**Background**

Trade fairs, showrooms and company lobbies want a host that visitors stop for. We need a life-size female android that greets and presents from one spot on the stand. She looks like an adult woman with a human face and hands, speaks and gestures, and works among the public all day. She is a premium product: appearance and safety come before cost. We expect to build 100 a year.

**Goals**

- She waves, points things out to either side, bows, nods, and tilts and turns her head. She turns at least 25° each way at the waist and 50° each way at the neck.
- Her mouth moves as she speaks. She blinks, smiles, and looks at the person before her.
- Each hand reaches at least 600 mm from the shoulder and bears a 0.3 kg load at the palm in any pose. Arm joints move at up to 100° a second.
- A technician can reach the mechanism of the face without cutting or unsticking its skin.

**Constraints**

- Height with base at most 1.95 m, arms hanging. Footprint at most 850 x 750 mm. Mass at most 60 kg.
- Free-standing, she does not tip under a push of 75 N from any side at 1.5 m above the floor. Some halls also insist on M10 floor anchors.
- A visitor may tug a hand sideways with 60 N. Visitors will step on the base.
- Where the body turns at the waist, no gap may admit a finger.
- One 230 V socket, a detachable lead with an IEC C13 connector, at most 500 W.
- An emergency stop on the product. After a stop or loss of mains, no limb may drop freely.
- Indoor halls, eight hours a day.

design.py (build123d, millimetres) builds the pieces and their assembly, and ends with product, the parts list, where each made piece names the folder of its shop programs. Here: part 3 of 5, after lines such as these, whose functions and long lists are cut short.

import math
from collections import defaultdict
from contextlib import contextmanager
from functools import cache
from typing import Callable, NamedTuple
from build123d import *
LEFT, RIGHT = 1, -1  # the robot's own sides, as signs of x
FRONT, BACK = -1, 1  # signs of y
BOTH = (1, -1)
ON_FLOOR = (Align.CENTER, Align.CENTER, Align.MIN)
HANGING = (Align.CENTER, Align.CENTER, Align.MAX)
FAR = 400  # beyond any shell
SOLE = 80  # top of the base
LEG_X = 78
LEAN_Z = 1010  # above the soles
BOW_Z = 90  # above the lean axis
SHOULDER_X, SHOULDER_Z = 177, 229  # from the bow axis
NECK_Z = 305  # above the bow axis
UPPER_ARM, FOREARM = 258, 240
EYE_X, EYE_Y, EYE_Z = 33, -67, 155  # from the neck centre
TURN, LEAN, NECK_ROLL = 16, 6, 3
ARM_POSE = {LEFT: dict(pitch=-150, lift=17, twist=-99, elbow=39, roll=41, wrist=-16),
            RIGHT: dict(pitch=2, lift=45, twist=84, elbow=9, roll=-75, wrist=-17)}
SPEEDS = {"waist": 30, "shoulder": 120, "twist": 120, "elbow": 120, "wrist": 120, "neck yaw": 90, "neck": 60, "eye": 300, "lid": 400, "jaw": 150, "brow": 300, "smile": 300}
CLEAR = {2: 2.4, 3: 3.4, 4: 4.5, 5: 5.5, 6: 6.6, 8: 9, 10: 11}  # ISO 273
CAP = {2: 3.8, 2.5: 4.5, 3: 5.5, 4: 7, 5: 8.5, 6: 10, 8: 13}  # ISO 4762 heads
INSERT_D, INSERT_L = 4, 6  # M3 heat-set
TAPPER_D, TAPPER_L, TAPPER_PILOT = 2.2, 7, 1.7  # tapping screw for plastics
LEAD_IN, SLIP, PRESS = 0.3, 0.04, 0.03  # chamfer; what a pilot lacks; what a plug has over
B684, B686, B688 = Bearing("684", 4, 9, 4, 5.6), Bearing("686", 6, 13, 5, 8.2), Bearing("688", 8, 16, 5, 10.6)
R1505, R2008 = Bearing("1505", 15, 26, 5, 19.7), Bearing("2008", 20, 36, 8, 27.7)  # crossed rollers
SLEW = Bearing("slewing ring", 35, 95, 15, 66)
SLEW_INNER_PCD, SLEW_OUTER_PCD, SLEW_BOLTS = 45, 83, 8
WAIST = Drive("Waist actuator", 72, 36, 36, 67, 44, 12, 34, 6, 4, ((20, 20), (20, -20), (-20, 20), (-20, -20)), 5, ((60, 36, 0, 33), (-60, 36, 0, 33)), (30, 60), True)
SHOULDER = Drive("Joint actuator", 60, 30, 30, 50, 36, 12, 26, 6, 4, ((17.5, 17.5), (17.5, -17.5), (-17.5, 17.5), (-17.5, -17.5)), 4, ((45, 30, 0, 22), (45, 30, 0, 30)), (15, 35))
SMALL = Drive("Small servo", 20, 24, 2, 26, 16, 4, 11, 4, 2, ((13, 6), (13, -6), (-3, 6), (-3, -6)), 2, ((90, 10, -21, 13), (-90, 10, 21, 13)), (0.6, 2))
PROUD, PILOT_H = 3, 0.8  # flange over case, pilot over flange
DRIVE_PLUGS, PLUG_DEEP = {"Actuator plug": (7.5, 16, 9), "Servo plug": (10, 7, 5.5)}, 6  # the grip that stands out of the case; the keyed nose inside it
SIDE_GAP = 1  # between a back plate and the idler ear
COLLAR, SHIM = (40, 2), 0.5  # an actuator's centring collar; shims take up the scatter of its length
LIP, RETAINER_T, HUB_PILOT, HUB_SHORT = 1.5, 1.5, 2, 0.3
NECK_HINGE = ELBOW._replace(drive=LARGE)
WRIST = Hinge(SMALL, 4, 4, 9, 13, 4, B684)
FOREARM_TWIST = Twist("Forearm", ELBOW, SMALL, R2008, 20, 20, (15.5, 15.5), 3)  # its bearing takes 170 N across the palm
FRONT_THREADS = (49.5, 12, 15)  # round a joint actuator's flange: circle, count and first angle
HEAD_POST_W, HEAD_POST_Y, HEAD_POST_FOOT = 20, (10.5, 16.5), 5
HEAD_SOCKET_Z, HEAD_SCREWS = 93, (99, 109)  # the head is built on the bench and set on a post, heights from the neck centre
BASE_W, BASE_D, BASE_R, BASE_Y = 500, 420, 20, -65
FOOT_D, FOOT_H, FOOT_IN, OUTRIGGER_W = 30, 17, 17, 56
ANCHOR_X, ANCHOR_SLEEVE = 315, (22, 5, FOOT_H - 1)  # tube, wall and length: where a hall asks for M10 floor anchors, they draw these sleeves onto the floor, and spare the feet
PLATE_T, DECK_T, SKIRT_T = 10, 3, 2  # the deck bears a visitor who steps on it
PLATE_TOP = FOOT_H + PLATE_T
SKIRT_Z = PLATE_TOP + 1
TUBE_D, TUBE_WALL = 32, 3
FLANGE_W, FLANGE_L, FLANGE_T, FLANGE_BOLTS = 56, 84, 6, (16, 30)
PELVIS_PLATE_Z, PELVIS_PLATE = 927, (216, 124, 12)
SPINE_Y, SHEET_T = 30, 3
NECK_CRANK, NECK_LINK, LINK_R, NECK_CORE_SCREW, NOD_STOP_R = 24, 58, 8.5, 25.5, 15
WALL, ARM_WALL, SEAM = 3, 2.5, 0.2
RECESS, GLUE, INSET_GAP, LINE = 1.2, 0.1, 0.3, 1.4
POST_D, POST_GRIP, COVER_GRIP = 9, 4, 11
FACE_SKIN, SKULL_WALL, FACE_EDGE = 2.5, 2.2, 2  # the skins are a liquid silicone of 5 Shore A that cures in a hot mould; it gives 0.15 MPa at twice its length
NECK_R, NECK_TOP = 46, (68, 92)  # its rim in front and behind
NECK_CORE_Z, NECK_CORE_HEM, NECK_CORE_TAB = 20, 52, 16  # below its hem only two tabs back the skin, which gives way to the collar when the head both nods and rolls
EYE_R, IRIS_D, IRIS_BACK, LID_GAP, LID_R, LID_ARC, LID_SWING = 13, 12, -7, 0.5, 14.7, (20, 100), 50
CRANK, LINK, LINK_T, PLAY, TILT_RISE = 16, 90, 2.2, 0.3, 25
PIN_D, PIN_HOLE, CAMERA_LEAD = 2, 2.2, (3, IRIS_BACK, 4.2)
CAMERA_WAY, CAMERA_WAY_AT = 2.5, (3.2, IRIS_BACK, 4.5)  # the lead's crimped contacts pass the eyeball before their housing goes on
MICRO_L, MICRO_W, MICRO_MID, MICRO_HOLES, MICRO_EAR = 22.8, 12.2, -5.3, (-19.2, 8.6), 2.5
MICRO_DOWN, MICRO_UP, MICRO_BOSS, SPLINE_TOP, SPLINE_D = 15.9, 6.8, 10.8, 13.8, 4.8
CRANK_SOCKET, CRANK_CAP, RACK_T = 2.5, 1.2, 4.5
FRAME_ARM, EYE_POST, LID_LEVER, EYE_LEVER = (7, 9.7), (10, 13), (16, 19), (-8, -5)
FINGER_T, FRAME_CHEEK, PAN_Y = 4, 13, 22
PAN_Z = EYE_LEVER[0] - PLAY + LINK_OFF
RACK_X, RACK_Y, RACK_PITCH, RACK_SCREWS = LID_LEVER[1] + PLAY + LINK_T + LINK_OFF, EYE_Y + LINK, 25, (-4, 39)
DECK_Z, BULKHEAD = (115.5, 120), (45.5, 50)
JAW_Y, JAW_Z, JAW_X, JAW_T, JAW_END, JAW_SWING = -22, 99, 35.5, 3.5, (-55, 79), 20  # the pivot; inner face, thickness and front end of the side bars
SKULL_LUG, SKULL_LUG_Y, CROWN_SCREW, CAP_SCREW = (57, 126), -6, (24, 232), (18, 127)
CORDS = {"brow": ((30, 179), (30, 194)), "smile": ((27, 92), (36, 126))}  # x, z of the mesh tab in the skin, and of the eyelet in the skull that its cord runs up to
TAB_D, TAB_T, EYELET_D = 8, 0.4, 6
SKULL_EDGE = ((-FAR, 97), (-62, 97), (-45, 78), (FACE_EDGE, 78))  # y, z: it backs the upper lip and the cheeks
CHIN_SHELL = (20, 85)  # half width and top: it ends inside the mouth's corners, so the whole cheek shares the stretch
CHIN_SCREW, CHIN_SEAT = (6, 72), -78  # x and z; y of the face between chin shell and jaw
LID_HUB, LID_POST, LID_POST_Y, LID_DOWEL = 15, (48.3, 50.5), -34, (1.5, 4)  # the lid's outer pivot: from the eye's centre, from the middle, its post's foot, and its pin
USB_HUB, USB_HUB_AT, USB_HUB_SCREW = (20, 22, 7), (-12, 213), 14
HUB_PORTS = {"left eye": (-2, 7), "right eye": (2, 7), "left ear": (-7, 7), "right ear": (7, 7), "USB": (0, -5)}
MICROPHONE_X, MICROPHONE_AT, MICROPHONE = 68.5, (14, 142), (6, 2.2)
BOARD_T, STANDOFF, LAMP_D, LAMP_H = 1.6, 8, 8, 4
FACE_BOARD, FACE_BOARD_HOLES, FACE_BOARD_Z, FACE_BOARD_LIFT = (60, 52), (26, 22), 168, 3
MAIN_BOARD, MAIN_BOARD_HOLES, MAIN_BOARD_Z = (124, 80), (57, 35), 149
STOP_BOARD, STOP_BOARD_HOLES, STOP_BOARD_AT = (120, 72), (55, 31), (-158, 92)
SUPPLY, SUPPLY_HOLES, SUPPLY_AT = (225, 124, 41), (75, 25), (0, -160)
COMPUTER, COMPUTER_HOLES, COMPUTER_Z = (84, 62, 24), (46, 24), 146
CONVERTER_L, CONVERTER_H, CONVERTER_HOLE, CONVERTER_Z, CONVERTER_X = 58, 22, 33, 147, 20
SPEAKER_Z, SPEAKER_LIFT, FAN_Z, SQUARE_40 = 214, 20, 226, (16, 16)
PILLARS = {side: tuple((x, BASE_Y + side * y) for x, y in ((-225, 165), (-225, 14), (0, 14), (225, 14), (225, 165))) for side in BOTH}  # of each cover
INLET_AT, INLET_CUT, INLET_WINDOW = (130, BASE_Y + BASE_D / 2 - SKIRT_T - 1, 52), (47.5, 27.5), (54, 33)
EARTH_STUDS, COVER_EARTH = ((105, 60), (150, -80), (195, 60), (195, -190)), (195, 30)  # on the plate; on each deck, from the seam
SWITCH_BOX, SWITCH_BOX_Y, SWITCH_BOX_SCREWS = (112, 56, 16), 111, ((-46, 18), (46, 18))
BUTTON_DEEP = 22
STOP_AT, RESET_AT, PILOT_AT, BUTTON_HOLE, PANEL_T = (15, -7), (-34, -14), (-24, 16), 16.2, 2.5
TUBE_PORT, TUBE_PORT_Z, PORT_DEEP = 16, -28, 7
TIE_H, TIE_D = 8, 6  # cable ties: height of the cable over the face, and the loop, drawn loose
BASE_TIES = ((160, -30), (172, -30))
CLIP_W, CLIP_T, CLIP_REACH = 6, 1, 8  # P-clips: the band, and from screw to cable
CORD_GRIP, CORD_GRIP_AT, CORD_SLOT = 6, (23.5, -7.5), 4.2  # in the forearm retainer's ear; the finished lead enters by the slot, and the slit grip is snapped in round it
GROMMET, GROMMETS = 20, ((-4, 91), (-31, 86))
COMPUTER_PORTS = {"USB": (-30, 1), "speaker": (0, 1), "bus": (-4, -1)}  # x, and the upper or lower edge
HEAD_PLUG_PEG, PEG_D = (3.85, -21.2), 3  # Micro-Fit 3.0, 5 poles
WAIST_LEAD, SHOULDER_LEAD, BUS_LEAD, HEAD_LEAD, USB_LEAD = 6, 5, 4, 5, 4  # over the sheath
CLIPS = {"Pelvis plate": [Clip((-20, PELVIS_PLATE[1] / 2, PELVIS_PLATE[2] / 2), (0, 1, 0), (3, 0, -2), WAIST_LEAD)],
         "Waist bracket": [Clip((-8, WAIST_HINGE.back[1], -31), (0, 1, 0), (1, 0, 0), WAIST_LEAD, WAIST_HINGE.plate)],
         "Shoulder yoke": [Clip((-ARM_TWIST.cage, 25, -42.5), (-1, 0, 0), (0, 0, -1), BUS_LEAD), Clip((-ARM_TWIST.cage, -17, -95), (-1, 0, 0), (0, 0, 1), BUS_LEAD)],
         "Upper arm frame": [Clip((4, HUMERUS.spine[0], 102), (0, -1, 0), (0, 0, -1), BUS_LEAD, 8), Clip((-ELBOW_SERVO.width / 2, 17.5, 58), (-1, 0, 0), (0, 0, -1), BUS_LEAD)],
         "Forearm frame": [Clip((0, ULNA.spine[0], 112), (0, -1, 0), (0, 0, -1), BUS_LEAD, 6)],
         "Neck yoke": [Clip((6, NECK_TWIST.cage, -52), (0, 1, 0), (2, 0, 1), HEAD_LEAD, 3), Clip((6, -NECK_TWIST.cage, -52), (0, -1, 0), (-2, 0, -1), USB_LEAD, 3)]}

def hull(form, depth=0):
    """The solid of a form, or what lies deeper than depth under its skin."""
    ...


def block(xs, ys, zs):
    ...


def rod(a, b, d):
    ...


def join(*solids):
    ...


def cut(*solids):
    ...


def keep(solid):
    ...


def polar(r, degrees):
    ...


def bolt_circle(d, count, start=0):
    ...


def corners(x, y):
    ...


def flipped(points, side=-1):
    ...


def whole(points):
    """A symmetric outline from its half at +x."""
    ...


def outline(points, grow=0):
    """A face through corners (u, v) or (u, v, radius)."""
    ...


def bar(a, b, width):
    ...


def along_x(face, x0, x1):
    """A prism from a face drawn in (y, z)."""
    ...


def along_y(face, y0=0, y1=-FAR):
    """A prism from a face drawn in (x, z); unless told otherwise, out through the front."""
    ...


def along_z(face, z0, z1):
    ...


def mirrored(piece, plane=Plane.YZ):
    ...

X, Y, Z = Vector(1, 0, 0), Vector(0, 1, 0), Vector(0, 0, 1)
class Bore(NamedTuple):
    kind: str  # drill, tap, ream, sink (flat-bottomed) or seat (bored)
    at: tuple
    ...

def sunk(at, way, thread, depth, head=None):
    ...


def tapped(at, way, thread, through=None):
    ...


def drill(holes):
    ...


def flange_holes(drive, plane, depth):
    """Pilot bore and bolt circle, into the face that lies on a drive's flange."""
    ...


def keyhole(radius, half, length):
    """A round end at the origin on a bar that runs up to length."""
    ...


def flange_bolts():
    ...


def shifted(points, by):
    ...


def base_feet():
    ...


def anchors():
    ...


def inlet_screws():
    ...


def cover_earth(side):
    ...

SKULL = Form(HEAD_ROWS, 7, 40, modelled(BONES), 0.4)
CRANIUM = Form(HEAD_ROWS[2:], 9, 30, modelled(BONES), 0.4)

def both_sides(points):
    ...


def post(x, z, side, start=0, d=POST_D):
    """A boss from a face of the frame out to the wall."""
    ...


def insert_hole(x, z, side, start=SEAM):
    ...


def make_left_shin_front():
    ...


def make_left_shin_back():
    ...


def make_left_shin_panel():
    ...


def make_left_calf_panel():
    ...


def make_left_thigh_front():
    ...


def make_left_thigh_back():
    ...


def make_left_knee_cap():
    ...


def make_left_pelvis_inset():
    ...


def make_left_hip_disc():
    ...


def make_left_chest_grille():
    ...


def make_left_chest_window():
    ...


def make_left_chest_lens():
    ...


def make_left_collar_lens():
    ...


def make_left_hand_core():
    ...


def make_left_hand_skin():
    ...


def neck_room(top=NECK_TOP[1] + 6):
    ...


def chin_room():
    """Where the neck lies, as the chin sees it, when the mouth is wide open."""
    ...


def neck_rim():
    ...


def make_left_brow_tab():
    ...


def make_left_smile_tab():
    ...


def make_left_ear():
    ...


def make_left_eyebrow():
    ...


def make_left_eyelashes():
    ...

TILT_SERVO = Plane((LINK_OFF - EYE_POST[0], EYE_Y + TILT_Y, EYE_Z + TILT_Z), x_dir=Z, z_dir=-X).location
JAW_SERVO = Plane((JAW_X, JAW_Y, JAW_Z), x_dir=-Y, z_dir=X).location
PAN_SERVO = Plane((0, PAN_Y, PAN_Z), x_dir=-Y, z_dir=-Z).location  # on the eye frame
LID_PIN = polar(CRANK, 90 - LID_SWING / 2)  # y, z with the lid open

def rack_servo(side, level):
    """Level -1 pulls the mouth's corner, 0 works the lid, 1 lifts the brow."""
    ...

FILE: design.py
def servo_window(at):
    with Locations(at):
        with Locations((MICRO_MID, 0, 0)):
            Box(MICRO_L + 0.5, MICRO_W + 0.5, RACK_T, align=HANGING, mode=Mode.SUBTRACT)
        with Locations(*((x, 0, 0) for x in MICRO_HOLES)):
            Cylinder(TAPPER_PILOT / 2, RACK_T, align=HANGING, mode=Mode.SUBTRACT)


def pivot(at, way, d, depth):
    """A hole for a pin. It prints small, and is opened to size with a hand drill at the bench."""
    return Bore("drill", at, way, d, depth)


def head_chassis_pivots():
    return [pivot((SIDE_GAP - JAW_X, JAW_Y, JAW_Z), X, PIN_D, 8), pivot((-EYE_POST[1], EYE_Y, EYE_Z), X, PIN_D + GLUE, 2 * EYE_POST[1]),
            *(pivot((side * LID_POST[1], EYE_Y, EYE_Z), -side * X, LID_DOWEL[0] + GLUE, 3) for side in BOTH)]


def eye_link_pivots():
    return [pivot((x, 0, 0), Z, PIN_HOLE, LINK_T) for x in (0, LINK)]


def pan_bar_pivots():
    return [pivot((*at, 0), Z, PIN_HOLE, LINK_T) for at in ((0, 0), (-EYE_X, -PAN_Y), (EYE_X, -PAN_Y))]


def eye_frame_pivots():
    inner, outer = FRAME_ARM
    return [pivot((-outer, 0, 0), X, PIN_HOLE, 2 * outer), pivot((-outer, 0, CRANK), X, PIN_D, outer - inner),
            *(pivot((side * EYE_X, 0, -FINGER_T / 2), Z, PIN_HOLE, FINGER_T) for side in BOTH)]


def eyeball_pivots():
    return [pivot((0, CRANK, EYE_LEVER[0]), Z, PIN_D, EYE_LEVER[1] - EYE_LEVER[0])]

def eyelid_pivots(side):
    return [pivot((side * (EYE_POST[1] - EYE_X), 0, 0), side * X, PIN_HOLE, 8), pivot((side * (LID_LEVER[0] - EYE_X), *LID_PIN), side * X, PIN_D, LID_LEVER[1] - LID_LEVER[0]),
            pivot((side * LID_HUB, 0, 0), -side * X, LID_DOWEL[0] + PIN_HOLE - PIN_D, 3)]


def jaw_pivots():
    return [pivot((-JAW_X - JAW_T, JAW_Y, JAW_Z), X, PIN_HOLE, JAW_T), *flange_holes(SMALL, -Plane(JAW_SERVO), JAW_T)]


@cache
def make_neck_core():
    outside, half = NECK_R - FACE_SKIN - GLUE / 2, NECK_CORE_TAB / 2
    front = outline(whole(((half, NECK_CORE_Z, 5), (half, NECK_CORE_HEM, 5), (NECK_R, NECK_CORE_HEM), (NECK_R, FAR))))
    with BuildPart() as core:
        with BuildSketch(Plane.XY.offset(NECK_CORE_Z)):
            Circle(outside)
            Circle(outside - SKULL_WALL, mode=Mode.SUBTRACT)
        extrude(amount=NECK_TOP[1])
        with BuildSketch(Plane.XY.offset(NECK_HINGE.sole)):
            Circle(outside)
            Rectangle(POST_D, FAR, mode=Mode.INTERSECT)
            Rectangle(FAR, 2 * NECK_CORE_SCREW - CAP[3], mode=Mode.SUBTRACT)  # the two lugs pass the cable clips
            with Locations((0, NECK_CORE_SCREW), (0, -NECK_CORE_SCREW)):
                Circle(CLEAR[3] / 2, mode=Mode.SUBTRACT)
        extrude(amount=POST_GRIP)
        keep(neck_rim())
        keep(along_y(front, -FAR, FAR))
    return core.part


@cache
def make_head_chassis():
    low, top = DECK_Z
    tilt, jaw_seat = TILT_SERVO.position, JAW_X - SMALL.length
    board = shifted(corners(*FACE_BOARD_HOLES), (0, FACE_BOARD_Z))
    (inner, outer), half, (hub_x, hub_z) = HEAD_POST_Y, HEAD_POST_W / 2, USB_HUB_AT
    lid_post = outline(((LID_POST_Y + 6, top), (LID_POST_Y + 6, EYE_Z + 2, 8), (EYE_Y - 2, EYE_Z + 2, 1.8), (EYE_Y - 2, EYE_Z - 1.7, 1.8), (LID_POST_Y, EYE_Z - 10, 6), (LID_POST_Y, top)))
    with BuildPart() as chassis:
        extrude(Plane.XY.offset(low) * outline(whole(((22, -75, 20), (53, -40, 16), (53, 16, 20), (36, BULKHEAD[1] + 2, 8)))), top - low)
        add(along_x(outline(((inner - POST_GRIP, HEAD_SOCKET_Z), (outer + POST_GRIP, HEAD_SOCKET_Z), (outer + POST_GRIP, low), (-6, low))), -half - POST_GRIP, half + POST_GRIP))
        add(along_y(outline(whole(((30, top), (30, FACE_BOARD_Z + 26, 4)))), *BULKHEAD))
        add(along_y(bar((hub_x, FACE_BOARD_Z), (hub_x, hub_z + USB_HUB_SCREW), 14), *BULKHEAD))
        add([rod((x, BULKHEAD[1], z), (x, BULKHEAD[1] + FACE_BOARD_LIFT, z), 5) for x, z in board])
        add(block((tilt.X, tilt.X + RACK_T), (tilt.Y - 8.3, BULKHEAD[0]), (top, tilt.Z + 12)))
        add(block((jaw_seat - RACK_T, jaw_seat), (JAW_Y - 18, JAW_Y + 8), (JAW_Z - SMALL.width / 2, low)))
        add(along_x(bar((JAW_Y, JAW_Z), (JAW_Y - 7, low - 1), 10), SIDE_GAP - JAW_X, SIDE_GAP + 8 - JAW_X))
        for at in SMALL.feet:  # the servo's screws, and the driver's way to them
            cut(*(JAW_SERVO * rod((*at, -start), (*at, -2 * JAW_X), d) for start, d in ((SMALL.length, CLEAR[2]), (SMALL.length + RACK_T, 5))))
        for side in BOTH:
            add(along_x(outline(((EYE_Y - 4, top), (EYE_Y + 9, top), (EYE_Y + 4, EYE_Z - 18), (EYE_Y + 4, EYE_Z + 4, 3.5), (EYE_Y - 4, EYE_Z + 4, 3.5))), *(side * x for x in EYE_POST)))
            x, z = side * SKULL_LUG[0], SKULL_LUG[1]
            add(along_y(bar((x - side * POST_D, top), (x, z), POST_D - 1), SKULL_LUG_Y, SKULL_LUG_Y + POST_GRIP))
            join(along_x(lid_post, *(side * face for face in LID_POST)) & hull(SKULL, FACE_SKIN + PLAY))
            cut(rod((x, SKULL_LUG_Y, z), (x, SKULL_LUG_Y + POST_GRIP, z), CLEAR[3]), post(side * CAP_SCREW[0], CAP_SCREW[1], BACK, BULKHEAD[0], TAPPER_PILOT))
            cut(*(rod((side * (RACK_X + RACK_T / 2), y, low), (side * (RACK_X + RACK_T / 2), y, top), TAPPER_PILOT) for y in RACK_SCREWS))
        add(block((-EYE_POST[0], EYE_POST[0]), (EYE_Y - 4, EYE_Y - 1), (top, EYE_Z - 12)))
        cut(block((-half - PLAY / 2, half + PLAY / 2), (inner - PLAY, outer), (0, low)), *(post(0, z, BACK, inner, CLEAR[4]) for z in HEAD_SCREWS))
        cut(*(post(*at, BACK, BULKHEAD[0], TAPPER_PILOT) for at in (*board, *((hub_x, hub_z + side * USB_HUB_SCREW) for side in BOTH))))
        cut(rod((0, 27, 148), (20, 27, 148), 26))
        drill(head_chassis_pivots())
        servo_window(TILT_SERVO)
        servo_window(JAW_SERVO)
    return chassis.part


@cache
def make_left_servo_rack():
    x, top = RACK_X + RACK_T / 2, DECK_Z[1]
    with BuildPart() as rack:
        add(along_x(outline(((0, top), (35, top), (35, EYE_Z + RACK_PITCH + 9, 3), (0, EYE_Z + RACK_PITCH + 9, 3))), RACK_X, RACK_X + RACK_T))
        add(along_z(bar(*((x, y) for y in RACK_SCREWS), 9), top, top + MICRO_EAR))
        cut(*(rod((x, y, top), (x, y, top + MICRO_EAR), CLEAR[2]) for y in RACK_SCREWS))
        for level in (-1, 0, 1):
            servo_window(rack_servo(LEFT, level))
    return rack.part


@cache
def make_servo_crank():
    with BuildPart() as crank:
        with BuildSketch(Plane.XY.offset(-CRANK_SOCKET)):
            Circle(4)
            add(bar((0, 0), (CRANK, 0), 5.5))
            with Locations((CRANK, 0)):
                Circle(PIN_D / 2, mode=Mode.SUBTRACT)
        extrude(amount=CRANK_SOCKET + CRANK_CAP)
        Cylinder(SPLINE_D / 2, CRANK_SOCKET, align=HANGING, mode=Mode.SUBTRACT)
        Hole(CLEAR[2] / 2)
    return crank.part


@cache
def make_eye_link():
    with BuildPart() as link:
        extrude(bar((0, 0), (LINK, 0), 5), LINK_T, dir=Z)
        drill(eye_link_pivots())
    return link.part


@cache
def make_pan_bar():
    """Keeps both eyes parallel to the pan servo's crank, whose pin is its origin."""
    with BuildPart() as link:
        with BuildSketch():
            add(bar((-EYE_X, -PAN_Y), (EYE_X, -PAN_Y), 5.5))
            add([bar((side * 27, -PAN_Y), (0, 0), 4) for side in BOTH])
            Circle(3)
        extrude(amount=LINK_T)
        drill(pan_bar_pivots())
    return link.part


@cache
def make_eye_frame():
    """Tilts about the line through both eyes; a finger reaches to the centre of each."""
    half, roof = FINGER_T / 2, PAN_Z + RACK_T
    with BuildPart() as frame:
        add(block((-FRAME_ARM[1], FRAME_ARM[1]), (10, 44), (PAN_Z, roof)))
        for side in BOTH:
            xs = [side * x for x in FRAME_ARM]
            add(along_x(outline(((-3.5, -3.5, 3), (4, -3.5), (10, -half), (30, -half), (44, PAN_Z), (44, roof), (10, roof), (-3.5, 2.5, 3))), *xs))
            add(block((xs[1], side * FRAME_CHEEK), (12, 30), (-half, roof)))
            add(along_z(outline(flipped(((FRAME_CHEEK, 14), (21, 20), (EYE_X + 2.5, 20), (EYE_X + 2.5, 27), (LID_LEVER[1] - 1, 27), (FRAME_CHEEK, 30)), side)), -half, half))
            add(along_z(bar((side * EYE_X, 0), (side * EYE_X, 22), 5), -half, half))
        add(along_x(bar((0, 0), (0, CRANK), 6), -FRAME_ARM[1], -FRAME_ARM[0]))
        drill(eye_frame_pivots())
        servo_window(PAN_SERVO)
    return frame.part


@cache
def make_eyeball():
    slot = FINGER_T / 2 + PLAY
    with BuildPart() as eye:
        Sphere(EYE_R, rotation=(90, 0, 0))
        cut(block((-FAR, FAR), (7, FAR), (-FAR, FAR)))
        add(along_z(bar((0, 4), (0, CRANK), 5.5), *EYE_LEVER))
        cut(along_z(outline(whole(((0, -5.6, 3), (14, 16)))), -slot, slot))
        cut(rod((0, 0, -8), (0, 0, EYE_R), PIN_D + GLUE))
        drill(eyeball_pivots())
        cut(rod((0, IRIS_BACK, 0), (0, -2 * EYE_R, 0), IRIS_D + GLUE), rod(CAMERA_WAY_AT, Vector(CAMERA_WAY_AT) + Y * 2 * EYE_R, CAMERA_WAY))  # camera and its lead
    return eye.part


@cache
def make_left_eyelid():
    inside = EYE_R + LID_GAP
    with BuildPart() as lid:
        with BuildSketch(Plane.XY.rotated((180 - LID_ARC[1], 0, 0))):
            Circle(LID_R)
            Circle(inside, mode=Mode.SUBTRACT)
            Polygon((-LID_R, 2), (LID_R, 2), (LID_R, LID_R), (-LID_R, LID_R), align=None, mode=Mode.INTERSECT)
        revolve(axis=Axis.X, revolution_arc=LID_ARC[1] - LID_ARC[0])
        add(rod((EYE_POST[1] + PLAY - EYE_X, 0, 0), (0.2 - inside, 0, 0), 9))
        add(rod((inside - 0.2, 0, 0), (LID_HUB, 0, 0), 5))
        add(along_x(bar((0, 0), LID_PIN, 5.5), *(x - EYE_X for x in LID_LEVER)))
        drill(eyelid_pivots(LEFT))
    return lid.part


def gum():
    with BuildSketch() as arch:
        with Locations((0, -52)):
            Ellipse(27.5, 23.5)
            Ellipse(22.5, 18.5, mode=Mode.SUBTRACT)
            Rectangle(FAR, FAR, align=(Align.CENTER, Align.MIN), mode=Mode.SUBTRACT)
    return arch.face()


def teeth():
    with BuildSketch() as row:
        for degrees in range(-63, 64, 14):
            x, y = polar(1, degrees - 90)
            with Locations((25 * x, -52 + 21 * y)):
                RectangleRounded(4.4, 3.4, 1.2, rotation=degrees)
    return row.sketch


@cache
def make_chin_shell():
    """The skin of chin and lower lip is bonded to it, and it is screwed to the jaw from behind."""
    (half, top), (x, z) = CHIN_SHELL, CHIN_SCREW
    with BuildPart() as chin:
        join(hull(SKULL, FACE_SKIN + GLUE))
        keep(block((-half, half), (-FAR, -NECK_R), (0, top)))
        cut(hull(CRANIUM, FACE_SKIN + SKULL_WALL).cut(block((-x - 4, x + 4), (-FAR, CHIN_SEAT), (z - 4, z + 8))))
        cut(chin_room(), *(rod((side * x, CHIN_SEAT, z), (side * x, CHIN_SEAT - 5.5, z), TAPPER_PILOT) for side in BOTH))
    return chin.part


@cache
def make_jaw():
    """Its left hub is screwed to the servo's flange, and its right bar turns on a pin. It clears the neck when the mouth is open."""
    x, z = CHIN_SCREW
    flange = outline(((CHIN_SEAT, z - 4), (CHIN_SEAT + MICRO_EAR, z - 4), (CHIN_SEAT + MICRO_EAR, z + 4), (-72, z + 4), (-72, z + 8), (CHIN_SEAT, z + 8)))
    with BuildPart() as jaw:
        extrude(Plane.XY.offset(76) * gum(), 6)
        extrude(Plane.XY.offset(82) * teeth(), 6)
        for side in BOTH:
            add(along_x(bar((JAW_Y, JAW_Z), JAW_END, 9), side * JAW_X, side * (JAW_X + JAW_T)))
            add(block((side * 22.5, side * JAW_X), (-58, -51), (76, 82)))
        add([JAW_SERVO * stack(0, (SMALL.flange + 2, JAW_T)), along_x(flange, -x - 4, x + 4)])
        cut(chin_room(), *(post(side * x, z, FRONT, d=CLEAR[2]) for side in BOTH))
        drill(jaw_pivots())
    return jaw.part


@cache
def make_upper_teeth():
    with BuildPart() as denture:
        extrude(Plane.XY.offset(97) * gum(), DECK_Z[0] - 97)
        extrude(Plane.XY.offset(89) * teeth(), 8)
    return denture.part


def tapper_well(x, z, side, start):
    return post(x, z, side, start - 1, CLEAR[2]), post(x, z, side, start + MICRO_EAR, 5)


@cache
def make_skull_front():
    """Two screws from behind hold it to the chassis, so it comes off forward with the skin on it."""
    lugs, crown = (SKULL_LUG, *flipped([SKULL_LUG])), (CROWN_SCREW, *flipped([CROWN_SCREW]))
    orbit = ((15, 137, 8), (53, 137, 8), (53, 173, 10), (15, 173, 6))
    cords = [flipped(cord, side) for cord in CORDS.values() for side in BOTH]
    keeper = block([side * (FRAME_ARM[0] - 1.6) for side in BOTH], (-FAR, EYE_Y + 2), (EYE_Z - 2, EYE_Z + 2))  # stands between the heads of the two pivot pins
    bosses = [*(along_y(bar((x, z), (2 * x, z), POST_D - 1), SKULL_LUG_Y, SKULL_LUG_Y - 12) for x, z in lugs),
              *(block((x - 3.5, x + 3.5), (FACE_EDGE - 7, FACE_EDGE + 1), (z - 3.5, FAR)) for x, z in crown)]
    with BuildPart() as skull:
        join(hull(SKULL, FACE_SKIN + GLUE))
        keep(along_x(outline((*SKULL_EDGE, (FACE_EDGE, FAR), (-FAR, FAR))), -FAR, FAR))
        cut(hull(CRANIUM, FACE_SKIN + SKULL_WALL).cut(*bosses, keeper))
        cut(neck_room(), *(along_y(outline(shape), -30) for shape in both_sides(orbit)), *(post(*eyelet, FRONT, 20, EYELET_D) for _, eyelet in cords))
        cut(*(along_y(bar(*cord, TAB_D + 1)).cut(hull(SKULL, FACE_SKIN + RECESS)) for cord in cords))  # tabs and cords slide in these grooves
        cut(*(insert_hole(*at, FRONT, -SKULL_LUG_Y) for at in lugs), *(post(*at, BACK, FACE_EDGE - 7, TAPPER_PILOT) for at in crown))
    return skull.part


@cache
def make_skull_cap():
    screws = [(side * x, z, BACK, y) for (x, z), y in ((CROWN_SCREW, FACE_EDGE), (CAP_SCREW, BULKHEAD[1])) for side in BOTH]
    with BuildPart() as cap:
        join(hull(SKULL))
        keep(block((-FAR, FAR), (FACE_EDGE, FAR), (0, FAR)))
        cut(hull(CRANIUM, SKULL_WALL).cut(*(post(*screw, 7.5) for screw in screws)))
        cut(neck_room(), rod((-FAR, *MICROPHONE_AT), (FAR, *MICROPHONE_AT), MICROPHONE[0] + GLUE), *(hole for screw in screws for hole in tapper_well(*screw)))
    return cap.part


@cache
def make_switch_box():
    wide, deep, high = SWITCH_BOX
    with BuildPart() as box:
        with BuildSketch():
            RectangleRounded(wide, deep, 10)
        extrude(amount=high)
        fillet(box.edges().group_by(Axis.Z)[-1], 3)
        with BuildSketch():
            RectangleRounded(wide - 2 * PANEL_T, deep - 2 * PANEL_T, 10 - PANEL_T)
            with Locations(*SWITCH_BOX_SCREWS):
                Circle(POST_D / 2, mode=Mode.SUBTRACT)
        extrude(amount=high - PANEL_T, mode=Mode.SUBTRACT)
        for spots, d, depth in (((STOP_AT, RESET_AT), BUTTON_HOLE, high), ([PILOT_AT], LAMP_D + GLUE, high), (SWITCH_BOX_SCREWS, INSERT_D, INSERT_L + 2)):
            with Locations(*spots):
                Cylinder(d / 2, depth, align=ON_FLOOR, mode=Mode.SUBTRACT)
    return box.part


# ---------------------------------------------------------------- the right side
def make_right_shin_front():
    return mirrored(make_left_shin_front())


def make_right_shin_back():
    return mirrored(make_left_shin_back())


def make_right_shin_panel():
    return mirrored(make_left_shin_panel())


def make_right_calf_panel():
    return mirrored(make_left_calf_panel())


def make_right_thigh_front():
    return mirrored(make_left_thigh_front())


def make_right_thigh_back():
    return mirrored(make_left_thigh_back())


def make_right_knee_cap():
    return mirrored(make_left_knee_cap())


def make_right_pelvis_inset():
    return mirrored(make_left_pelvis_inset())


def make_right_hip_disc():
    return mirrored(make_left_hip_disc())


def make_right_chest_grille():
    return mirrored(make_left_chest_grille())


def make_right_chest_window():
    return mirrored(make_left_chest_window())


def make_right_chest_lens():
    return mirrored(make_left_chest_lens())


def make_right_collar_lens():
    return mirrored(make_left_collar_lens())


def make_right_hand_core():
    return mirrored(make_left_hand_core())


def make_right_hand_skin():
    return mirrored(make_left_hand_skin())


def make_right_ear():
    return mirrored(make_left_ear())


def make_right_eyebrow():
    return mirrored(make_left_eyebrow())


def make_right_eyelashes():
    return mirrored(make_left_eyelashes())


def make_right_brow_tab():
    return mirrored(make_left_brow_tab())


def make_right_smile_tab():
    return mirrored(make_left_smile_tab())


def make_right_eyelid():
    return mirrored(make_left_eyelid())


def make_right_servo_rack():
    return mirrored(make_left_servo_rack())


# ---------------------------------------------------------------- bought parts
@cache
def make_screw(d, length):
    with BuildPart() as screw:
        Cylinder(CAP[d] / 2, d, align=ON_FLOOR)
        Cylinder(d / 2, length, align=HANGING)
        with BuildSketch(Plane.XY.offset(d)):
            RegularPolygon(0.39 * d, 6, major_radius=False)
        extrude(amount=-0.55 * d, mode=Mode.SUBTRACT)
    return screw.part


@cache
def stack(z, *steps, bore=0):
    """Round steps (diameter, length), upward from z."""
    with BuildPart() as part:
        for d, length in steps:
            with Locations((0, 0, z)):
                Cylinder(d / 2, length, align=ON_FLOOR)
            z += length
        if bore:
            Cylinder(bore / 2, FAR, mode=Mode.SUBTRACT)
    return part.part


@cache
def make_button_screw(d, length):
    with BuildPart() as screw:
        add(stack(-length, (d, length), (1.9 * d, 0.55 * d)))
        fillet(screw.edges().sort_by(Axis.Z)[-1], 0.48 * d)
        with BuildSketch(Plane.XY.offset(0.55 * d)):
            RegularPolygon(0.3 * d, 6, major_radius=False)
        extrude(amount=-0.4 * d, mode=Mode.SUBTRACT)
    return screw.part


def make_cable_bush():
    return stack(-PORT_DEEP, (TUBE_PORT + 0.4, PORT_DEEP), (TUBE_PORT + 3, 1.5), bore=TUBE_PORT - 2.5)


@cache
def make_cable_tie():
    """On its adhesive mount; the cable runs along y."""
    with BuildPart() as tie:
        Box(10, 10, TIE_H - TIE_D / 2 - 0.5, align=ON_FLOOR)
        with BuildSketch(Plane.XZ), Locations((0, TIE_H)):
            Circle(TIE_D / 2 + 1)
            Circle(TIE_D / 2, mode=Mode.SUBTRACT)
        extrude(amount=1.25, both=True)
    return tie.part


@cache
def make_cable_clip(d):
    """The cable runs along y; the band is drawn a little loose."""
    r = d / 2 + 0.1
    with BuildPart() as clip:
        with BuildSketch(Plane.XZ):
            add(outline(((-3.5, 0), (CLIP_REACH, 0), (CLIP_REACH, 2 * CLIP_T), (-3.5, 2 * CLIP_T))))
            with Locations((CLIP_REACH, d / 2 + CLIP_T)):
                Circle(d / 2 + CLIP_T)
                Circle(r, mode=Mode.SUBTRACT)
        extrude(amount=CLIP_W / 2, both=True)
        Hole(CLEAR[3] / 2)
    return clip.part


@cache
def make_cord_grip():
    with BuildPart() as grip:
        add(stack(-RETAINER_T - 2, (CORD_GRIP + 0.8, 2), (CORD_GRIP, RETAINER_T), (CORD_GRIP + 2, 1.5), bore=BUS_LEAD + 0.2))
        cut(block((0, CORD_GRIP), (-SEAM, SEAM), (-CORD_GRIP, CORD_GRIP)))
    return grip.part


def make_spacer(twist):
    return stack(0, (twist.collar, twist.end - twist.floor), bore=twist.bearing.bore + 0.1)


def make_shim():
    return stack(0, (8, SHIM), bore=4.1)


def make_tapping_screw():
    return stack(-TAPPER_L, (TAPPER_D, TAPPER_L), (4.2, 1.8))


def make_insert():
    return stack(-INSERT_L, (INSERT_D, INSERT_L), bore=3)


def make_grommet():
    return stack(-1.5, (GROMMET + 3, 1.5), (GROMMET, SHEET_T), (GROMMET + 4, 1.5), bore=GROMMET - 3)


def make_dowel(d, length):
    return stack(0, (d, length))


def make_headed_pin(length):
    return stack(-length, (PIN_D, length), (3.6, 1.2))


def make_inner_ring(bearing):
    return stack(0, (bearing.race, bearing.width), bore=bearing.bore)


def make_outer_ring(bearing):
    return stack(0, (bearing.outside, bearing.width), bore=bearing.race + 0.1)


@cache
def make_lock_nut():
    with BuildPart() as nut:
        with BuildSketch():
            RegularPolygon(3.5, 6, major_radius=False)
            Circle(2, mode=Mode.SUBTRACT)
        extrude(amount=5)
    return nut.part


@cache
def make_standoff(d, length):
    with BuildPart() as standoff:
        with BuildSketch():
            RegularPolygon({3: 5.5, 5: 8}[d] / 2, 6, major_radius=False)
        extrude(amount=length)
        Cylinder(d / 2, d + 3, align=HANGING)
        with Locations((0, 0, length)):
            Hole(d / 2, 2 * d)
    return standoff.part


def rollers(bearing, room=0):
    section = shifted(bolt_circle((0.4 * bearing.width + room) * math.sqrt(2), 4), (bearing.race / 2, bearing.width / 2))
    return Solid.revolve(Plane.XZ * outline(tuple(section)), 360, Axis.Z)


@cache
def make_roller_outer_ring(bearing):
    with BuildPart() as ring_:
        add(make_outer_ring(bearing))
        cut(rollers(bearing, 0.2))
    return ring_.part


@cache
def make_roller_inner_ring(bearing):
    with BuildPart() as ring_:
        add([make_inner_ring(bearing), rollers(bearing)])
    return ring_.part


@cache
def make_slewing_outer_ring():
    with BuildPart() as ring_:
        add(make_roller_outer_ring(SLEW))
        drill(hole for at in bolt_circle(SLEW_OUTER_PCD, SLEW_BOLTS) for hole in sunk((*at, SLEW.width), -Z, 4, SLEW.width))
    return ring_.part


@cache
def make_slewing_inner_ring():
    with BuildPart() as ring_:
        add(make_roller_inner_ring(SLEW))
        drill(slewing_threads())
    return ring_.part


def slewing_threads():
    return [tapped((*at, SLEW.width), -Z, 4, SLEW.width) for at in bolt_circle(SLEW_INNER_PCD, SLEW_BOLTS)]


def case_threads(drive):
    faces = (drive.feet, -drive.length, Z), (bolt_circle(*FRONT_THREADS) if drive == SHOULDER else (), -PROUD, -Z)
    return [tapped((*at, z), way, drive.foot, 2.5 * drive.foot) for spots, z, way in faces for at in spots]


def output_threads(drive):
    return [tapped((*at, 0), -Z, drive.bolt, 2.5 * drive.bolt) for at in drive.bolts]


def socket(drive, k):
    """One of a drive's two keyed sockets, through which supply and bus are looped; its z points out of the case."""
    heading_, out, aside, behind = drive.sockets[BOTH.index(k)]
    return Rot(0, 0, heading_) * Plane((out, aside, -behind), x_dir=Z, z_dir=X).location


def plug_of(drive):
    return drive.name.split()[-1].title() + " plug"


def plug_nose(name, grow=0):
    x, y = (size / 2 - 1.3 for size in DRIVE_PLUGS[name][:2])
    return outline(((-x, -y), (x - 1.2, -y), (x, 1.2 - y), (x, y - 1.2), (x - 1.2, y), (-x, y)), grow)


@cache
def make_case(drive):
    with BuildPart() as case:
        with BuildSketch(Plane.XY.offset(-drive.length)):
            Circle(drive.width / 2)
            if drive.tail > drive.corner:
                add(outline(((0, -drive.width / 2), (drive.tail, -drive.width / 2, drive.corner), (drive.tail, drive.width / 2, drive.corner), (0, drive.width / 2))))
        extrude(amount=drive.length - PROUD)
        chamfer(case.edges().group_by(Axis.Z)[-1], 0.8)
        if drive == SHOULDER:
            add(stack(-PROUD, (COLLAR[0] - SLIP, COLLAR[1])))
        Cylinder(drive.flange / 2 + 0.05, 2.5 * drive.bolt + 1.05, align=HANGING, mode=Mode.SUBTRACT)
        cut(*(socket(drive, k) * along_z(plug_nose(plug_of(drive)), -PLUG_DEEP, PLUG_DEEP) for k in BOTH))
        drill(case_threads(drive))
    return case.part


@cache
def make_drive_plug(name):
    """Its hood is moulded onto the lead, straight or at a right angle."""
    with BuildPart() as housing:
        Box(*DRIVE_PLUGS[name], align=ON_FLOOR)
        chamfer(housing.edges().group_by(Axis.Z)[-1], 1.2)
        extrude(plug_nose(name, PRESS / 2), -PLUG_DEEP)
    return housing.part


@cache
def make_output(drive):
    with BuildPart() as output:
        Cylinder(drive.flange / 2, 2.5 * drive.bolt + 1, align=HANGING)
        Cylinder((drive.pilot - SLIP) / 2, PILOT_H, align=ON_FLOOR)
        chamfer(output.edges().sort_by(Axis.Z)[-1], LEAD_IN)
        drill(output_threads(drive))
    return output.part


@cache
def make_micro_servo():
    with BuildPart() as case:
        with Locations((MICRO_MID, 0, -MICRO_DOWN)):
            Box(MICRO_L, MICRO_W, MICRO_DOWN + MICRO_UP, align=ON_FLOOR)
        with Locations((MICRO_MID, 0, 0)):
            Box(32.3, MICRO_W, MICRO_EAR, align=ON_FLOOR)
        Cylinder(5.8, MICRO_BOSS, align=ON_FLOOR)
        with Locations((0, 0, MICRO_BOSS)):
            Hole(SPLINE_D / 2 + 0.05, 4)
        with Locations(*((x, 0, 0) for x in MICRO_HOLES)):
            Hole(CLEAR[2] / 2)
    return case.part


def make_micro_spline():
    return stack(MICRO_BOSS - 4, (SPLINE_D, SPLINE_TOP - MICRO_BOSS + 4), bore=2)


@cache
def make_eye_camera():
    with BuildPart() as camera:
        Sphere(EYE_R, rotation=(90, 0, 0))
        keep(rod((0, IRIS_BACK, 0), (0, -2 * EYE_R, 0), IRIS_D))
    return camera.part


def supply_threads():
    return [tapped((*at, 0), Z, 4, 7) for at in corners(*SUPPLY_HOLES)]


@cache
def make_power_supply():
    long, wide, high = SUPPLY
    with BuildPart() as supply:
        Box(long, wide, high, align=ON_FLOOR)
        cut(block((long / 2 - 17, long), (-wide, wide), (high - 13, high)))
        add([rod(supply_terminal(k) - Z * 2.5, supply_terminal(k), 6.5) for k in range(9)])
        with Locations((38 - long / 2, 0, high)):
            Hole(30, 1)
        drill(supply_threads())
    return supply.part


def supply_terminal(k):
    """0 to 2: +24 V; 3 to 5: 0 V; 6: earth; 7: neutral; 8: live."""
    return Vector(SUPPLY[0] / 2 - 8.5, 9.5 * (k - 4), SUPPLY[2] - 10.5)


@cache
def make_mains_inlet():
    """IEC 60320 C14 with fuse drawer and rocker."""
    wide, high = INLET_CUT
    with BuildPart() as inlet:
        Box(wide + 4, high + 3.5, 3, align=ON_FLOOR)
        Box(wide - 0.2, high - 0.2, 24, align=HANGING)
        with Locations((0, 0, -SKIRT_T - 0.05)):
            Box(10, high + 0.8, 2, align=HANGING)
        with Locations((-12, 0, 3)):
            Box(17, 24, 15, align=HANGING, mode=Mode.SUBTRACT)
        with Locations((14, 0, 3)):
            Box(11, 18, 3, align=ON_FLOOR)
    return inlet.part


@cache
def make_button_body():
    with BuildPart() as body:
        add(stack(-BUTTON_DEEP, (15, BUTTON_DEEP - 10), (16, 10), (20, 5)))
        cut(rod((0, 0, 1), (0, 0, 5), 12))
    return body.part


@cache
def make_earth_terminal():
    with BuildPart() as terminal:
        extrude(keyhole(4, 4, -7), 1)
        add(rod((0, -6, 1.7), (0, -12, 1.7), 3.3))
        Hole(2.15)
    return terminal.part


def make_button_nut():
    return stack(-PANEL_T - 4, (20, 4), bore=16)


@cache
def make_stop_head():
    with BuildPart() as head:
        add(stack(1, (12, 10), (24, 9)))
        fillet(head.edges().sort_by(Axis.Z)[-1], 6)
    return head.part


def make_reset_head():
    return stack(1, (12, 6), (22, 3))


def flanged_box(size, flange, holes):
    with BuildPart() as unit:
        Box(*size, align=ON_FLOOR)
        with Locations((0, 0, size[2])), GridLocations(6, 0, int(size[0] / 6) - 1, 1):
            Box(3, size[1], 4, mode=Mode.SUBTRACT)
        Box(*flange, 2, align=ON_FLOOR)
        with Locations(*holes):
            Hole(CLEAR[3] / 2)
    return unit.part


@cache
def make_computer():
    with BuildPart() as computer:
        add(flanged_box(COMPUTER, (2 * COMPUTER_HOLES[0] + 8, COMPUTER[1]), corners(*COMPUTER_HOLES)))
        with Locations(*((x, edge * COMPUTER[1] / 2, COMPUTER[2] / 2) for x, edge in COMPUTER_PORTS.values())):
            Box(9, 6, 6, mode=Mode.SUBTRACT)
    return computer.part


@cache
def make_usb_hub():
    with BuildPart() as unit:
        Box(*USB_HUB, align=ON_FLOOR)
        Box(8, 2 * USB_HUB_SCREW + 6, MICRO_EAR, align=ON_FLOOR)
        with Locations((0, USB_HUB_SCREW), (0, -USB_HUB_SCREW)):
            Hole(CLEAR[2] / 2)
        for name, at in HUB_PORTS.items():
            with Locations((*at, USB_HUB[2])):
                Box(9 if name == "USB" else 3, 5, 6, mode=Mode.SUBTRACT)
    return unit.part


@cache
def make_converter(width):
    return flanged_box((width, CONVERTER_L, CONVERTER_H), (16, 2 * CONVERTER_HOLE + 8), ((0, CONVERTER_HOLE), (0, -CONVERTER_HOLE)))


def square_frame():
    with BuildSketch() as frame:
        RectangleRounded(40, 40, 4)
        with Locations(*corners(*SQUARE_40)):
            Circle(CLEAR[3] / 2, mode=Mode.SUBTRACT)
    return frame.sketch


@cache
def make_loudspeaker():
    with BuildPart() as speaker:
        extrude(square_frame(), 2)
        add(stack(-16, (26, 9), (36, 7)))
        with Locations((0, 0, 2)):
            Cone(6, 17, 6, align=HANGING, mode=Mode.SUBTRACT)
    return speaker.part


@cache
def make_fan():
    with BuildPart() as fan:
        extrude(square_frame(), 10)
        Hole(18.7)
        Cylinder(10.5, 9.5, align=ON_FLOOR)
        with PolarLocations(14.5, 3):
            Box(10, 2, 2, align=ON_FLOOR)
        with Locations((0, 0, 6)), PolarLocations(13.5, 7):
            Box(8, 8, 0.8, rotation=(35, 0, 0))
    return fan.part


# ---------------------------------------------------------------- bare circuit boards
def bare_board(size, holes, d):
    with BuildPart() as board:
        with BuildSketch():
            Rectangle(*size)
            with Locations(*corners(*holes)):
                Circle(d / 2, mode=Mode.SUBTRACT)
        extrude(amount=BOARD_T)
    return board.part


@cache
def make_stop_board():
    return bare_board(STOP_BOARD, STOP_BOARD_HOLES, 3.2)


@cache
def make_distribution_board():
    return bare_board(MAIN_BOARD, MAIN_BOARD_HOLES, 3.2)


@cache
def make_face_servo_board():
    with BuildPart() as board:
        add(bare_board(FACE_BOARD, FACE_BOARD_HOLES, 2.7))
        with Locations(*whole((HEAD_PLUG_PEG,))):
            Hole(PEG_D / 2)
    return board.part


# ---------------------------------------------------------------- where the links stand
STAND = Pos(0, 0, SOLE)
TURNED = STAND * Pos(0, 0, LEAN_Z) * Rot(0, 0, TURN)
LEANED = TURNED * Rot(0, LEAN, 0)
TORSO = LEANED * Pos(0, 0, BOW_Z)
NECK = TORSO * Pos(0, 0, NECK_Z)
HEAD = NECK * Rot(0, NECK_ROLL, 0)
ACROSS = Rot(0, 0, -90)  # turns a hinge's axis from y to x


@cache
def arm_frames(side):
    """The frame of each link of an arm, by the joint that moves it."""
    pose, about = ARM_POSE[side], Rot(0, 0, 0 if side == LEFT else 180)
    pitch = TORSO * Pos(side * SHOULDER_X, 0, SHOULDER_Z) * Rot(pose["pitch"], 0, 0) * about
    lift = pitch * Rot(0, -pose["lift"], 0)
    twist = lift * about * Rot(0, 0, side * pose["twist"]) * Pos(0, 0, -UPPER_ARM) * ACROSS
    elbow = twist * Rot(0, -pose["elbow"], 0)
    roll = elbow * Rot(0, 0, side * (pose["roll"] - 90)) * Pos(0, 0, -FOREARM)
    return dict(pitch=pitch, lift=lift, twist=twist, elbow=elbow, roll=roll, wrist=roll * Rot(0, -pose["wrist"], 0))


# ---------------------------------------------------------------- the build: copies, bodies, joins, joints and order
HAND = {LEFT: "Left", RIGHT: "Right"}
SCREW_LENGTHS = (5, 6, 8, 10, 12, 16, 20, 25, 30)
places, bodies = defaultdict(list), defaultdict(list)
joins, joints, loops, drives, tools, bends, cables = [], [], [], [], [], [], []
steps = [[]]  # the order; above it, the groups that are being built aside
mounts = {}  # body and place of each electric part, for its cables
guides = {}  # the place of each clip and cord grip, by its body and number


def spot(frame, *point):
    return list((frame * Pos(*point)).position)


def heading(frame, way):
    return list((frame * Pos(way)).position - frame.position)


def facing(frame, at, way):
    return frame * Plane(at, z_dir=way).location


def copy(piece, body, at, **held):
    """Adds a copy; held names its joins, as in press="Yoke-1"."""
    places[piece].append(at)
    name = f"{piece}-{len(places[piece])}"
    bodies[body].append(name)
    joins.extend([name, other, how] for how, other in held.items())
    return name


def step(copies, frame, *moves):
    """Puts copies in; the moves lead from their place outward."""
    if len(moves) == 1:
        steps[-1].append({"put": copies, "from": heading(frame, moves[0].normalized()), "travel": moves[0].length})
    else:
        steps[-1].append({"put": copies, "path": [heading(frame, move) for move in moves]} if moves else {"put": copies})


def put(piece, body, at, *moves, **held):
    step([name := copy(piece, body, at, **held)], at, *moves)
    return name


def put_all(piece, body, spots, move, **held):
    step([copy(piece, body, at, **held) for at in spots], spots[0], move)


def cast_on(core, piece, body, at):
    """A silicone skin that comes out of its mould on its core."""
    steps[-1].append({"put": [skin := copy(piece, body, at, overmould=core)], "in_place": "poured"})  # pressed onto the core before assembly
    return skin


@contextmanager
def group(name, frame, *moves):
    steps.append([])
    yield
    built = steps.pop()
    steps[-1].append({"group": name, "steps": built})
    step(["@" + name], frame, *moves)


def screws(body, frame, spots, way, d, grip, length=None):
    """Cap screws whose heads seat at the spots and look along way; unless a length is given, each reaches 1.25 diameters or more past the grip."""
    length = length or next(n for n in SCREW_LENGTHS if n >= grip + 1.25 * d)
    put_all(f"Screw M{d}x{length}", body, [facing(frame, at, way) for at in spots], Z * (length + 1))


def tappers(body, frame, spots, way):
    put_all("Tapping screw", body, [facing(frame, at, way) for at in spots], Z * (TAPPER_L + 1))


def on_y(spots, y):
    return [(x, y, z) for x, z in spots]

def on_z(spots, z):
    return [(x, y, z) for x, y in spots]


def inserts(shell, body, frame, spots, way):
    put_all("Insert", body, [facing(frame, at, way) for at in spots], Z * (INSERT_L + 1), press=shell)  # knurled and melted in


def hinge_joint(name, on, moves, frame, axis, span=None, pose=0):
    joints.append({"name": name, "type": "hinge", "on": on, "moves": moves, "at": spot(frame), "axis": heading(frame, axis),
                   **({"range": [span[0] - pose, span[1] - pose]} if span else {})})


def rate(joint, by, torque, brake=False):
    speed = next(speed for name, speed in SPEEDS.items() if name in joint)
    drives.append({"joint": joint, "by": by, "rated": torque[0], "peak": torque[1], "speed": speed, "brake": brake})


def put_clips(piece, body, frame):
    for k, clip in enumerate(CLIPS[piece], 1):
        at = frame * Plane(clip.at, x_dir=Vector(clip.out).cross(Vector(clip.along)), z_dir=clip.out).location
        put(f"Cable clip {clip.d} mm", body, at, Z * 8)
        screws(body, at, [(0, 0, 2 * CLIP_T)], Z, 3, 2 * CLIP_T)
        guides[body, k] = at * Plane((CLIP_REACH, 0, clip.d / 2 + CLIP_T), z_dir=-Y).location


def put_drive(joint, drive, on, moves, at, turn, *way_in):
    """Case and output as they come; the output stands turned by so many degrees."""
    pair = [copy(drive.name + " case", on, at), copy(drive.name + " output", moves, at * Rot(0, 0, turn))]
    step(pair, at, *way_in)
    rate(joint, pair, drive.torque, drive.brake)
    mounts[joint] = on, at, drive
    for k in BOTH:
        put(plug_of(drive), on, at * socket(drive, k), Z * (PLUG_DEEP + (10 if drive in (WAIST, SHOULDER) else 0.5)), press=pair[0])


def put_bearing(bearing, at, move, inner, outer, seat, shaft=None):
    rings = [copy(f"Bearing {bearing.name} inner ring", inner, at, **({"press": shaft} if shaft else {})), copy(f"Bearing {bearing.name} outer ring", outer, at, press=seat)]
    step(rings, at, move)
    return rings[0]


def put_idler(bearing, at, inner, outer, plate, seat):
    """The bearing is pressed onto the pin at the bench, with the pin's head on the anvil. Both go in as one, under a hollow drift on the outer ring."""
    with group(f"idler in {seat}", at, Z * 14):
        pin = put("Idler pin" if bearing == B688 else "Small idler pin", inner, at * Pos(0, 0, bearing.width), glue=plate)  # retaining compound
        put_bearing(bearing, at, Z * -14, inner, outer, seat, pin)


def mount_hinge(joint, hinge, on, moves, frame, tail, pose=0):
    """Screws a drive to its back plate."""
    x, z = polar(1, tail)
    at = frame * Plane((0, -hinge.half, 0), x_dir=(x, 0, z), z_dir=-Y).location
    put_drive(joint, hinge.drive, on, moves, at, pose, Z * 50)
    grip = hinge.plate - hinge.drive.foot - 0.2
    screws(on, at, on_z(hinge.drive.feet, -hinge.drive.length - grip), -Z, hinge.drive.foot, grip)
    return at * Rot(0, 0, pose)


OVER_PILOT = Y * (-PILOT_H - 0.1), Z * -70  # a yoke slides over its drive, and then sideways onto the pilot


def close_hinge(hinge, on, moves, frame, tail, output, plate, fork):
    """Screws a yoke to the drive's flange, and fits bearing, idler pin and stop screw on the other side."""
    grip = hinge.ear - (hinge.drive.bolt + 0.2) * (hinge == WRIST)
    screws(moves, output, on_z(hinge.drive.bolts, grip), Z, hinge.drive.bolt, grip)
    put_idler(hinge.bearing, facing(frame, (0, hinge.outer - hinge.bearing.width, 0), Y), on, moves, plate, fork)
    if hinge != WRIST:
        screws(on, frame, on_y([polar(hinge.stop_r, tail)], hinge.back[1]), Y, hinge.stop[0], 0, hinge.stop[1])


def fill_cage(joint, twist, on, moves, frame, turn, fork):
    """Servo, bearing and hub in a yoke's cage; gives the frame of the servo's horn."""
    at = frame * Plane((0, 0, -twist.horn), x_dir=X, z_dir=-Z).location
    put_drive(joint, twist.drive, on, moves, at, turn, X * 60)
    floor = frame * Pos(0, 0, -twist.floor)
    with group(joint + " hub", frame, Z * -14):
        put_bearing(twist.bearing, floor, Z * -18, moves, on, fork, put(twist.name + " twist hub", moves, at * Rot(0, 0, turn)))
    plate = put(twist.name + " retainer", on, floor * Pos(0, 0, -RETAINER_T), Z * -10)
    screws(on, floor, on_z(corners(*twist.screws), -RETAINER_T), -Z, twist.thread, RETAINER_T)
    if twist == FOREARM_TWIST:
        grip = facing(floor, (*CORD_GRIP_AT, -RETAINER_T), -Z)
        put("Cord grip", on, grip, Z * 6, snap=plate)
        guides[on, 1] = grip * Pos(0, 0, -1)
    put("Large spacer" if twist.bearing == R2008 else "Small spacer", moves, frame * Pos(0, 0, -twist.end), Z * -10)
    screws(on, frame, on_z(twist.drive.feet, -twist.hinge.web), Z, twist.drive.foot, twist.hinge.web_t)  # once the hub has centred the servo
    return at * Rot(0, 0, turn)


def screw_to_horn(twist, body, horn, foot):
    grip = twist.end - twist.horn + foot
    screws(body, horn, on_z(twist.drive.bolts, grip), Z, twist.drive.bolt, grip)


def on_standoffs(piece, body, frame, holes, lift=STANDOFF, thick=BOARD_T):
    put_all(f"Standoff M3x{lift}", body, [frame * Pos(*at) for at in corners(*holes)], Z * 8)
    screwed_on(piece, body, frame * Pos(0, 0, lift), corners(*holes), thick)


def screwed_on(piece, body, frame, holes, thick=2):
    put(piece, body, frame, Z * 30)
    screws(body, frame, on_z(holes, thick), Z, 3, thick, {2: 5, 10: 14}.get(thick))
    mounts[piece] = body, frame


def put_terminal(at):
    mounts[put("Earth terminal", "base", at, Z * 10)] = "base", at


def build_base():
    plate = Pos(0, 0, PLATE_TOP)
    floor = put("Base plate", "base", Pos(0, 0, FOOT_H))
    put_all("Anchor sleeve", "base", [Pos(*at, FOOT_H - ANCHOR_SLEEVE[2]) for at in anchors()], Z * -12, weld=floor)
    put_all("Rubber foot", "base", [Pos(*at) for at in base_feet()], Z * -12)
    supply = plate * Pos(*SUPPLY_AT)
    mounts["Power supply"] = "base", supply
    put("Power supply", "base", supply, Z * 20)
    screws("base", supply, on_z(corners(*SUPPLY_HOLES), -PLATE_T), -Z, 4, PLATE_T, 14)  # no deeper, for the supply's insulation
    on_standoffs("Stop board", "base", plate * Pos(*STOP_BOARD_AT), STOP_BOARD_HOLES)
    for stud, turn in zip(EARTH_STUDS, (-90, 0, 0, 180)):  # the powder coat is masked under each terminal
        put_terminal(plate * Pos(stud) * Rot(0, 0, turn))
    screws("base", plate, on_z(EARTH_STUDS, 1), Z, 4, 1, 8)
    bracket = plate * Pos(*INLET_AT[:2])
    inlet = Plane(INLET_AT, x_dir=X, z_dir=Y).location
    panel = put("Inlet bracket", "base", bracket, Z * 10)
    screws("base", bracket, on_z(inlet_screws(), SKIRT_T), Z, 4, SKIRT_T)
    put("Mains inlet", "base", inlet, Z * 30, snap=panel)
    mounts["Mains inlet"] = "base", inlet
    put_all("Cable tie", "base", [plate * Pos(at) for at in BASE_TIES], Z * 10, glue=floor)
    put_all("Pillar", "base", [plate * Pos(*at) for at in PILLARS[FRONT] + PILLARS[BACK]], Z * 10)


def put_switches():
    box = STAND * Pos(0, SWITCH_BOX_Y)
    with group("switch box", box, Z * 30):
        inserts(put("Switch box", "base", box), "base", box, on_z(SWITCH_BOX_SCREWS, 0), -Z)
        for name, at in (("Stop button", STOP_AT), ("Reset button", RESET_AT)):
            panel = box * Pos(*at, SWITCH_BOX[2])
            step([copy(name + " body", "base", panel), copy(name + " head", "base", panel)], panel, Z * 30)
            put("Button nut", "base", panel, Z * -30)
            mounts[name] = "base", panel
        lamp = box * Pos(*PILOT_AT, SWITCH_BOX[2] - LAMP_H)
        put("Pilot lamp", "base", lamp, Z * 10, glue="Switch box-1")
    screws("base", box, on_z(SWITCH_BOX_SCREWS, -DECK_T), -Z, 3, DECK_T)
    mounts["Pilot lamp"] = "base", lamp


def close_base():
    under = STAND * Pos(0, 0, -DECK_T)
    for side, name, turn in ((BACK, "Rear", 0), (FRONT, "Front", 180)):
        with group(name.lower() + " cover", STAND, Y * side * (BASE_D / 2 + 10)):
            top = put(name + " deck", "base", under)
            put(name + " skirt", "base", Pos(0, BASE_Y, SKIRT_Z) * Rot(0, 0, turn), Z * -20, weld=top)  # TIG stitches from inside
            stud = under * Pos(cover_earth(side)) * Rot(180, 0, turn)
            put("Earth screw", "base", STAND * Pos(cover_earth(side)), Z * 12)
            put_terminal(stud)
            put("Lock nut", "base", stud * Pos(0, 0, 1), Z * 10)
            if side == BACK:
                put_switches()
        put_all("Deck screw", "base", [STAND * Pos(at) for at in PILLARS[side]], Z * 12)


def build_legs():
    for side in BOTH:
        leg = STAND * Pos(side * LEG_X, 0, 0)
        with group(f"{HAND[side]} leg post", leg, Z * 70):
            tube = put("Leg tube", "base", leg)
            put("Leg flange", "base", leg * Pos(0, 0, PLATE_TOP - SOLE), Z * -10, weld=tube)  # TIG fillets, in a jig
            put("Leg flange", "base", leg * Pos(0, 0, PELVIS_PLATE_Z - FLANGE_T), Z * 10, weld=tube)
            put("Cable bush", "base", facing(leg, (0, TUBE_D / 2, TUBE_PORT_Z), Y), Z * 10, press=tube)
    screws("base", Pos(), on_z(flange_bolts(), PLATE_TOP + FLANGE_T), Z, 8, FLANGE_T)
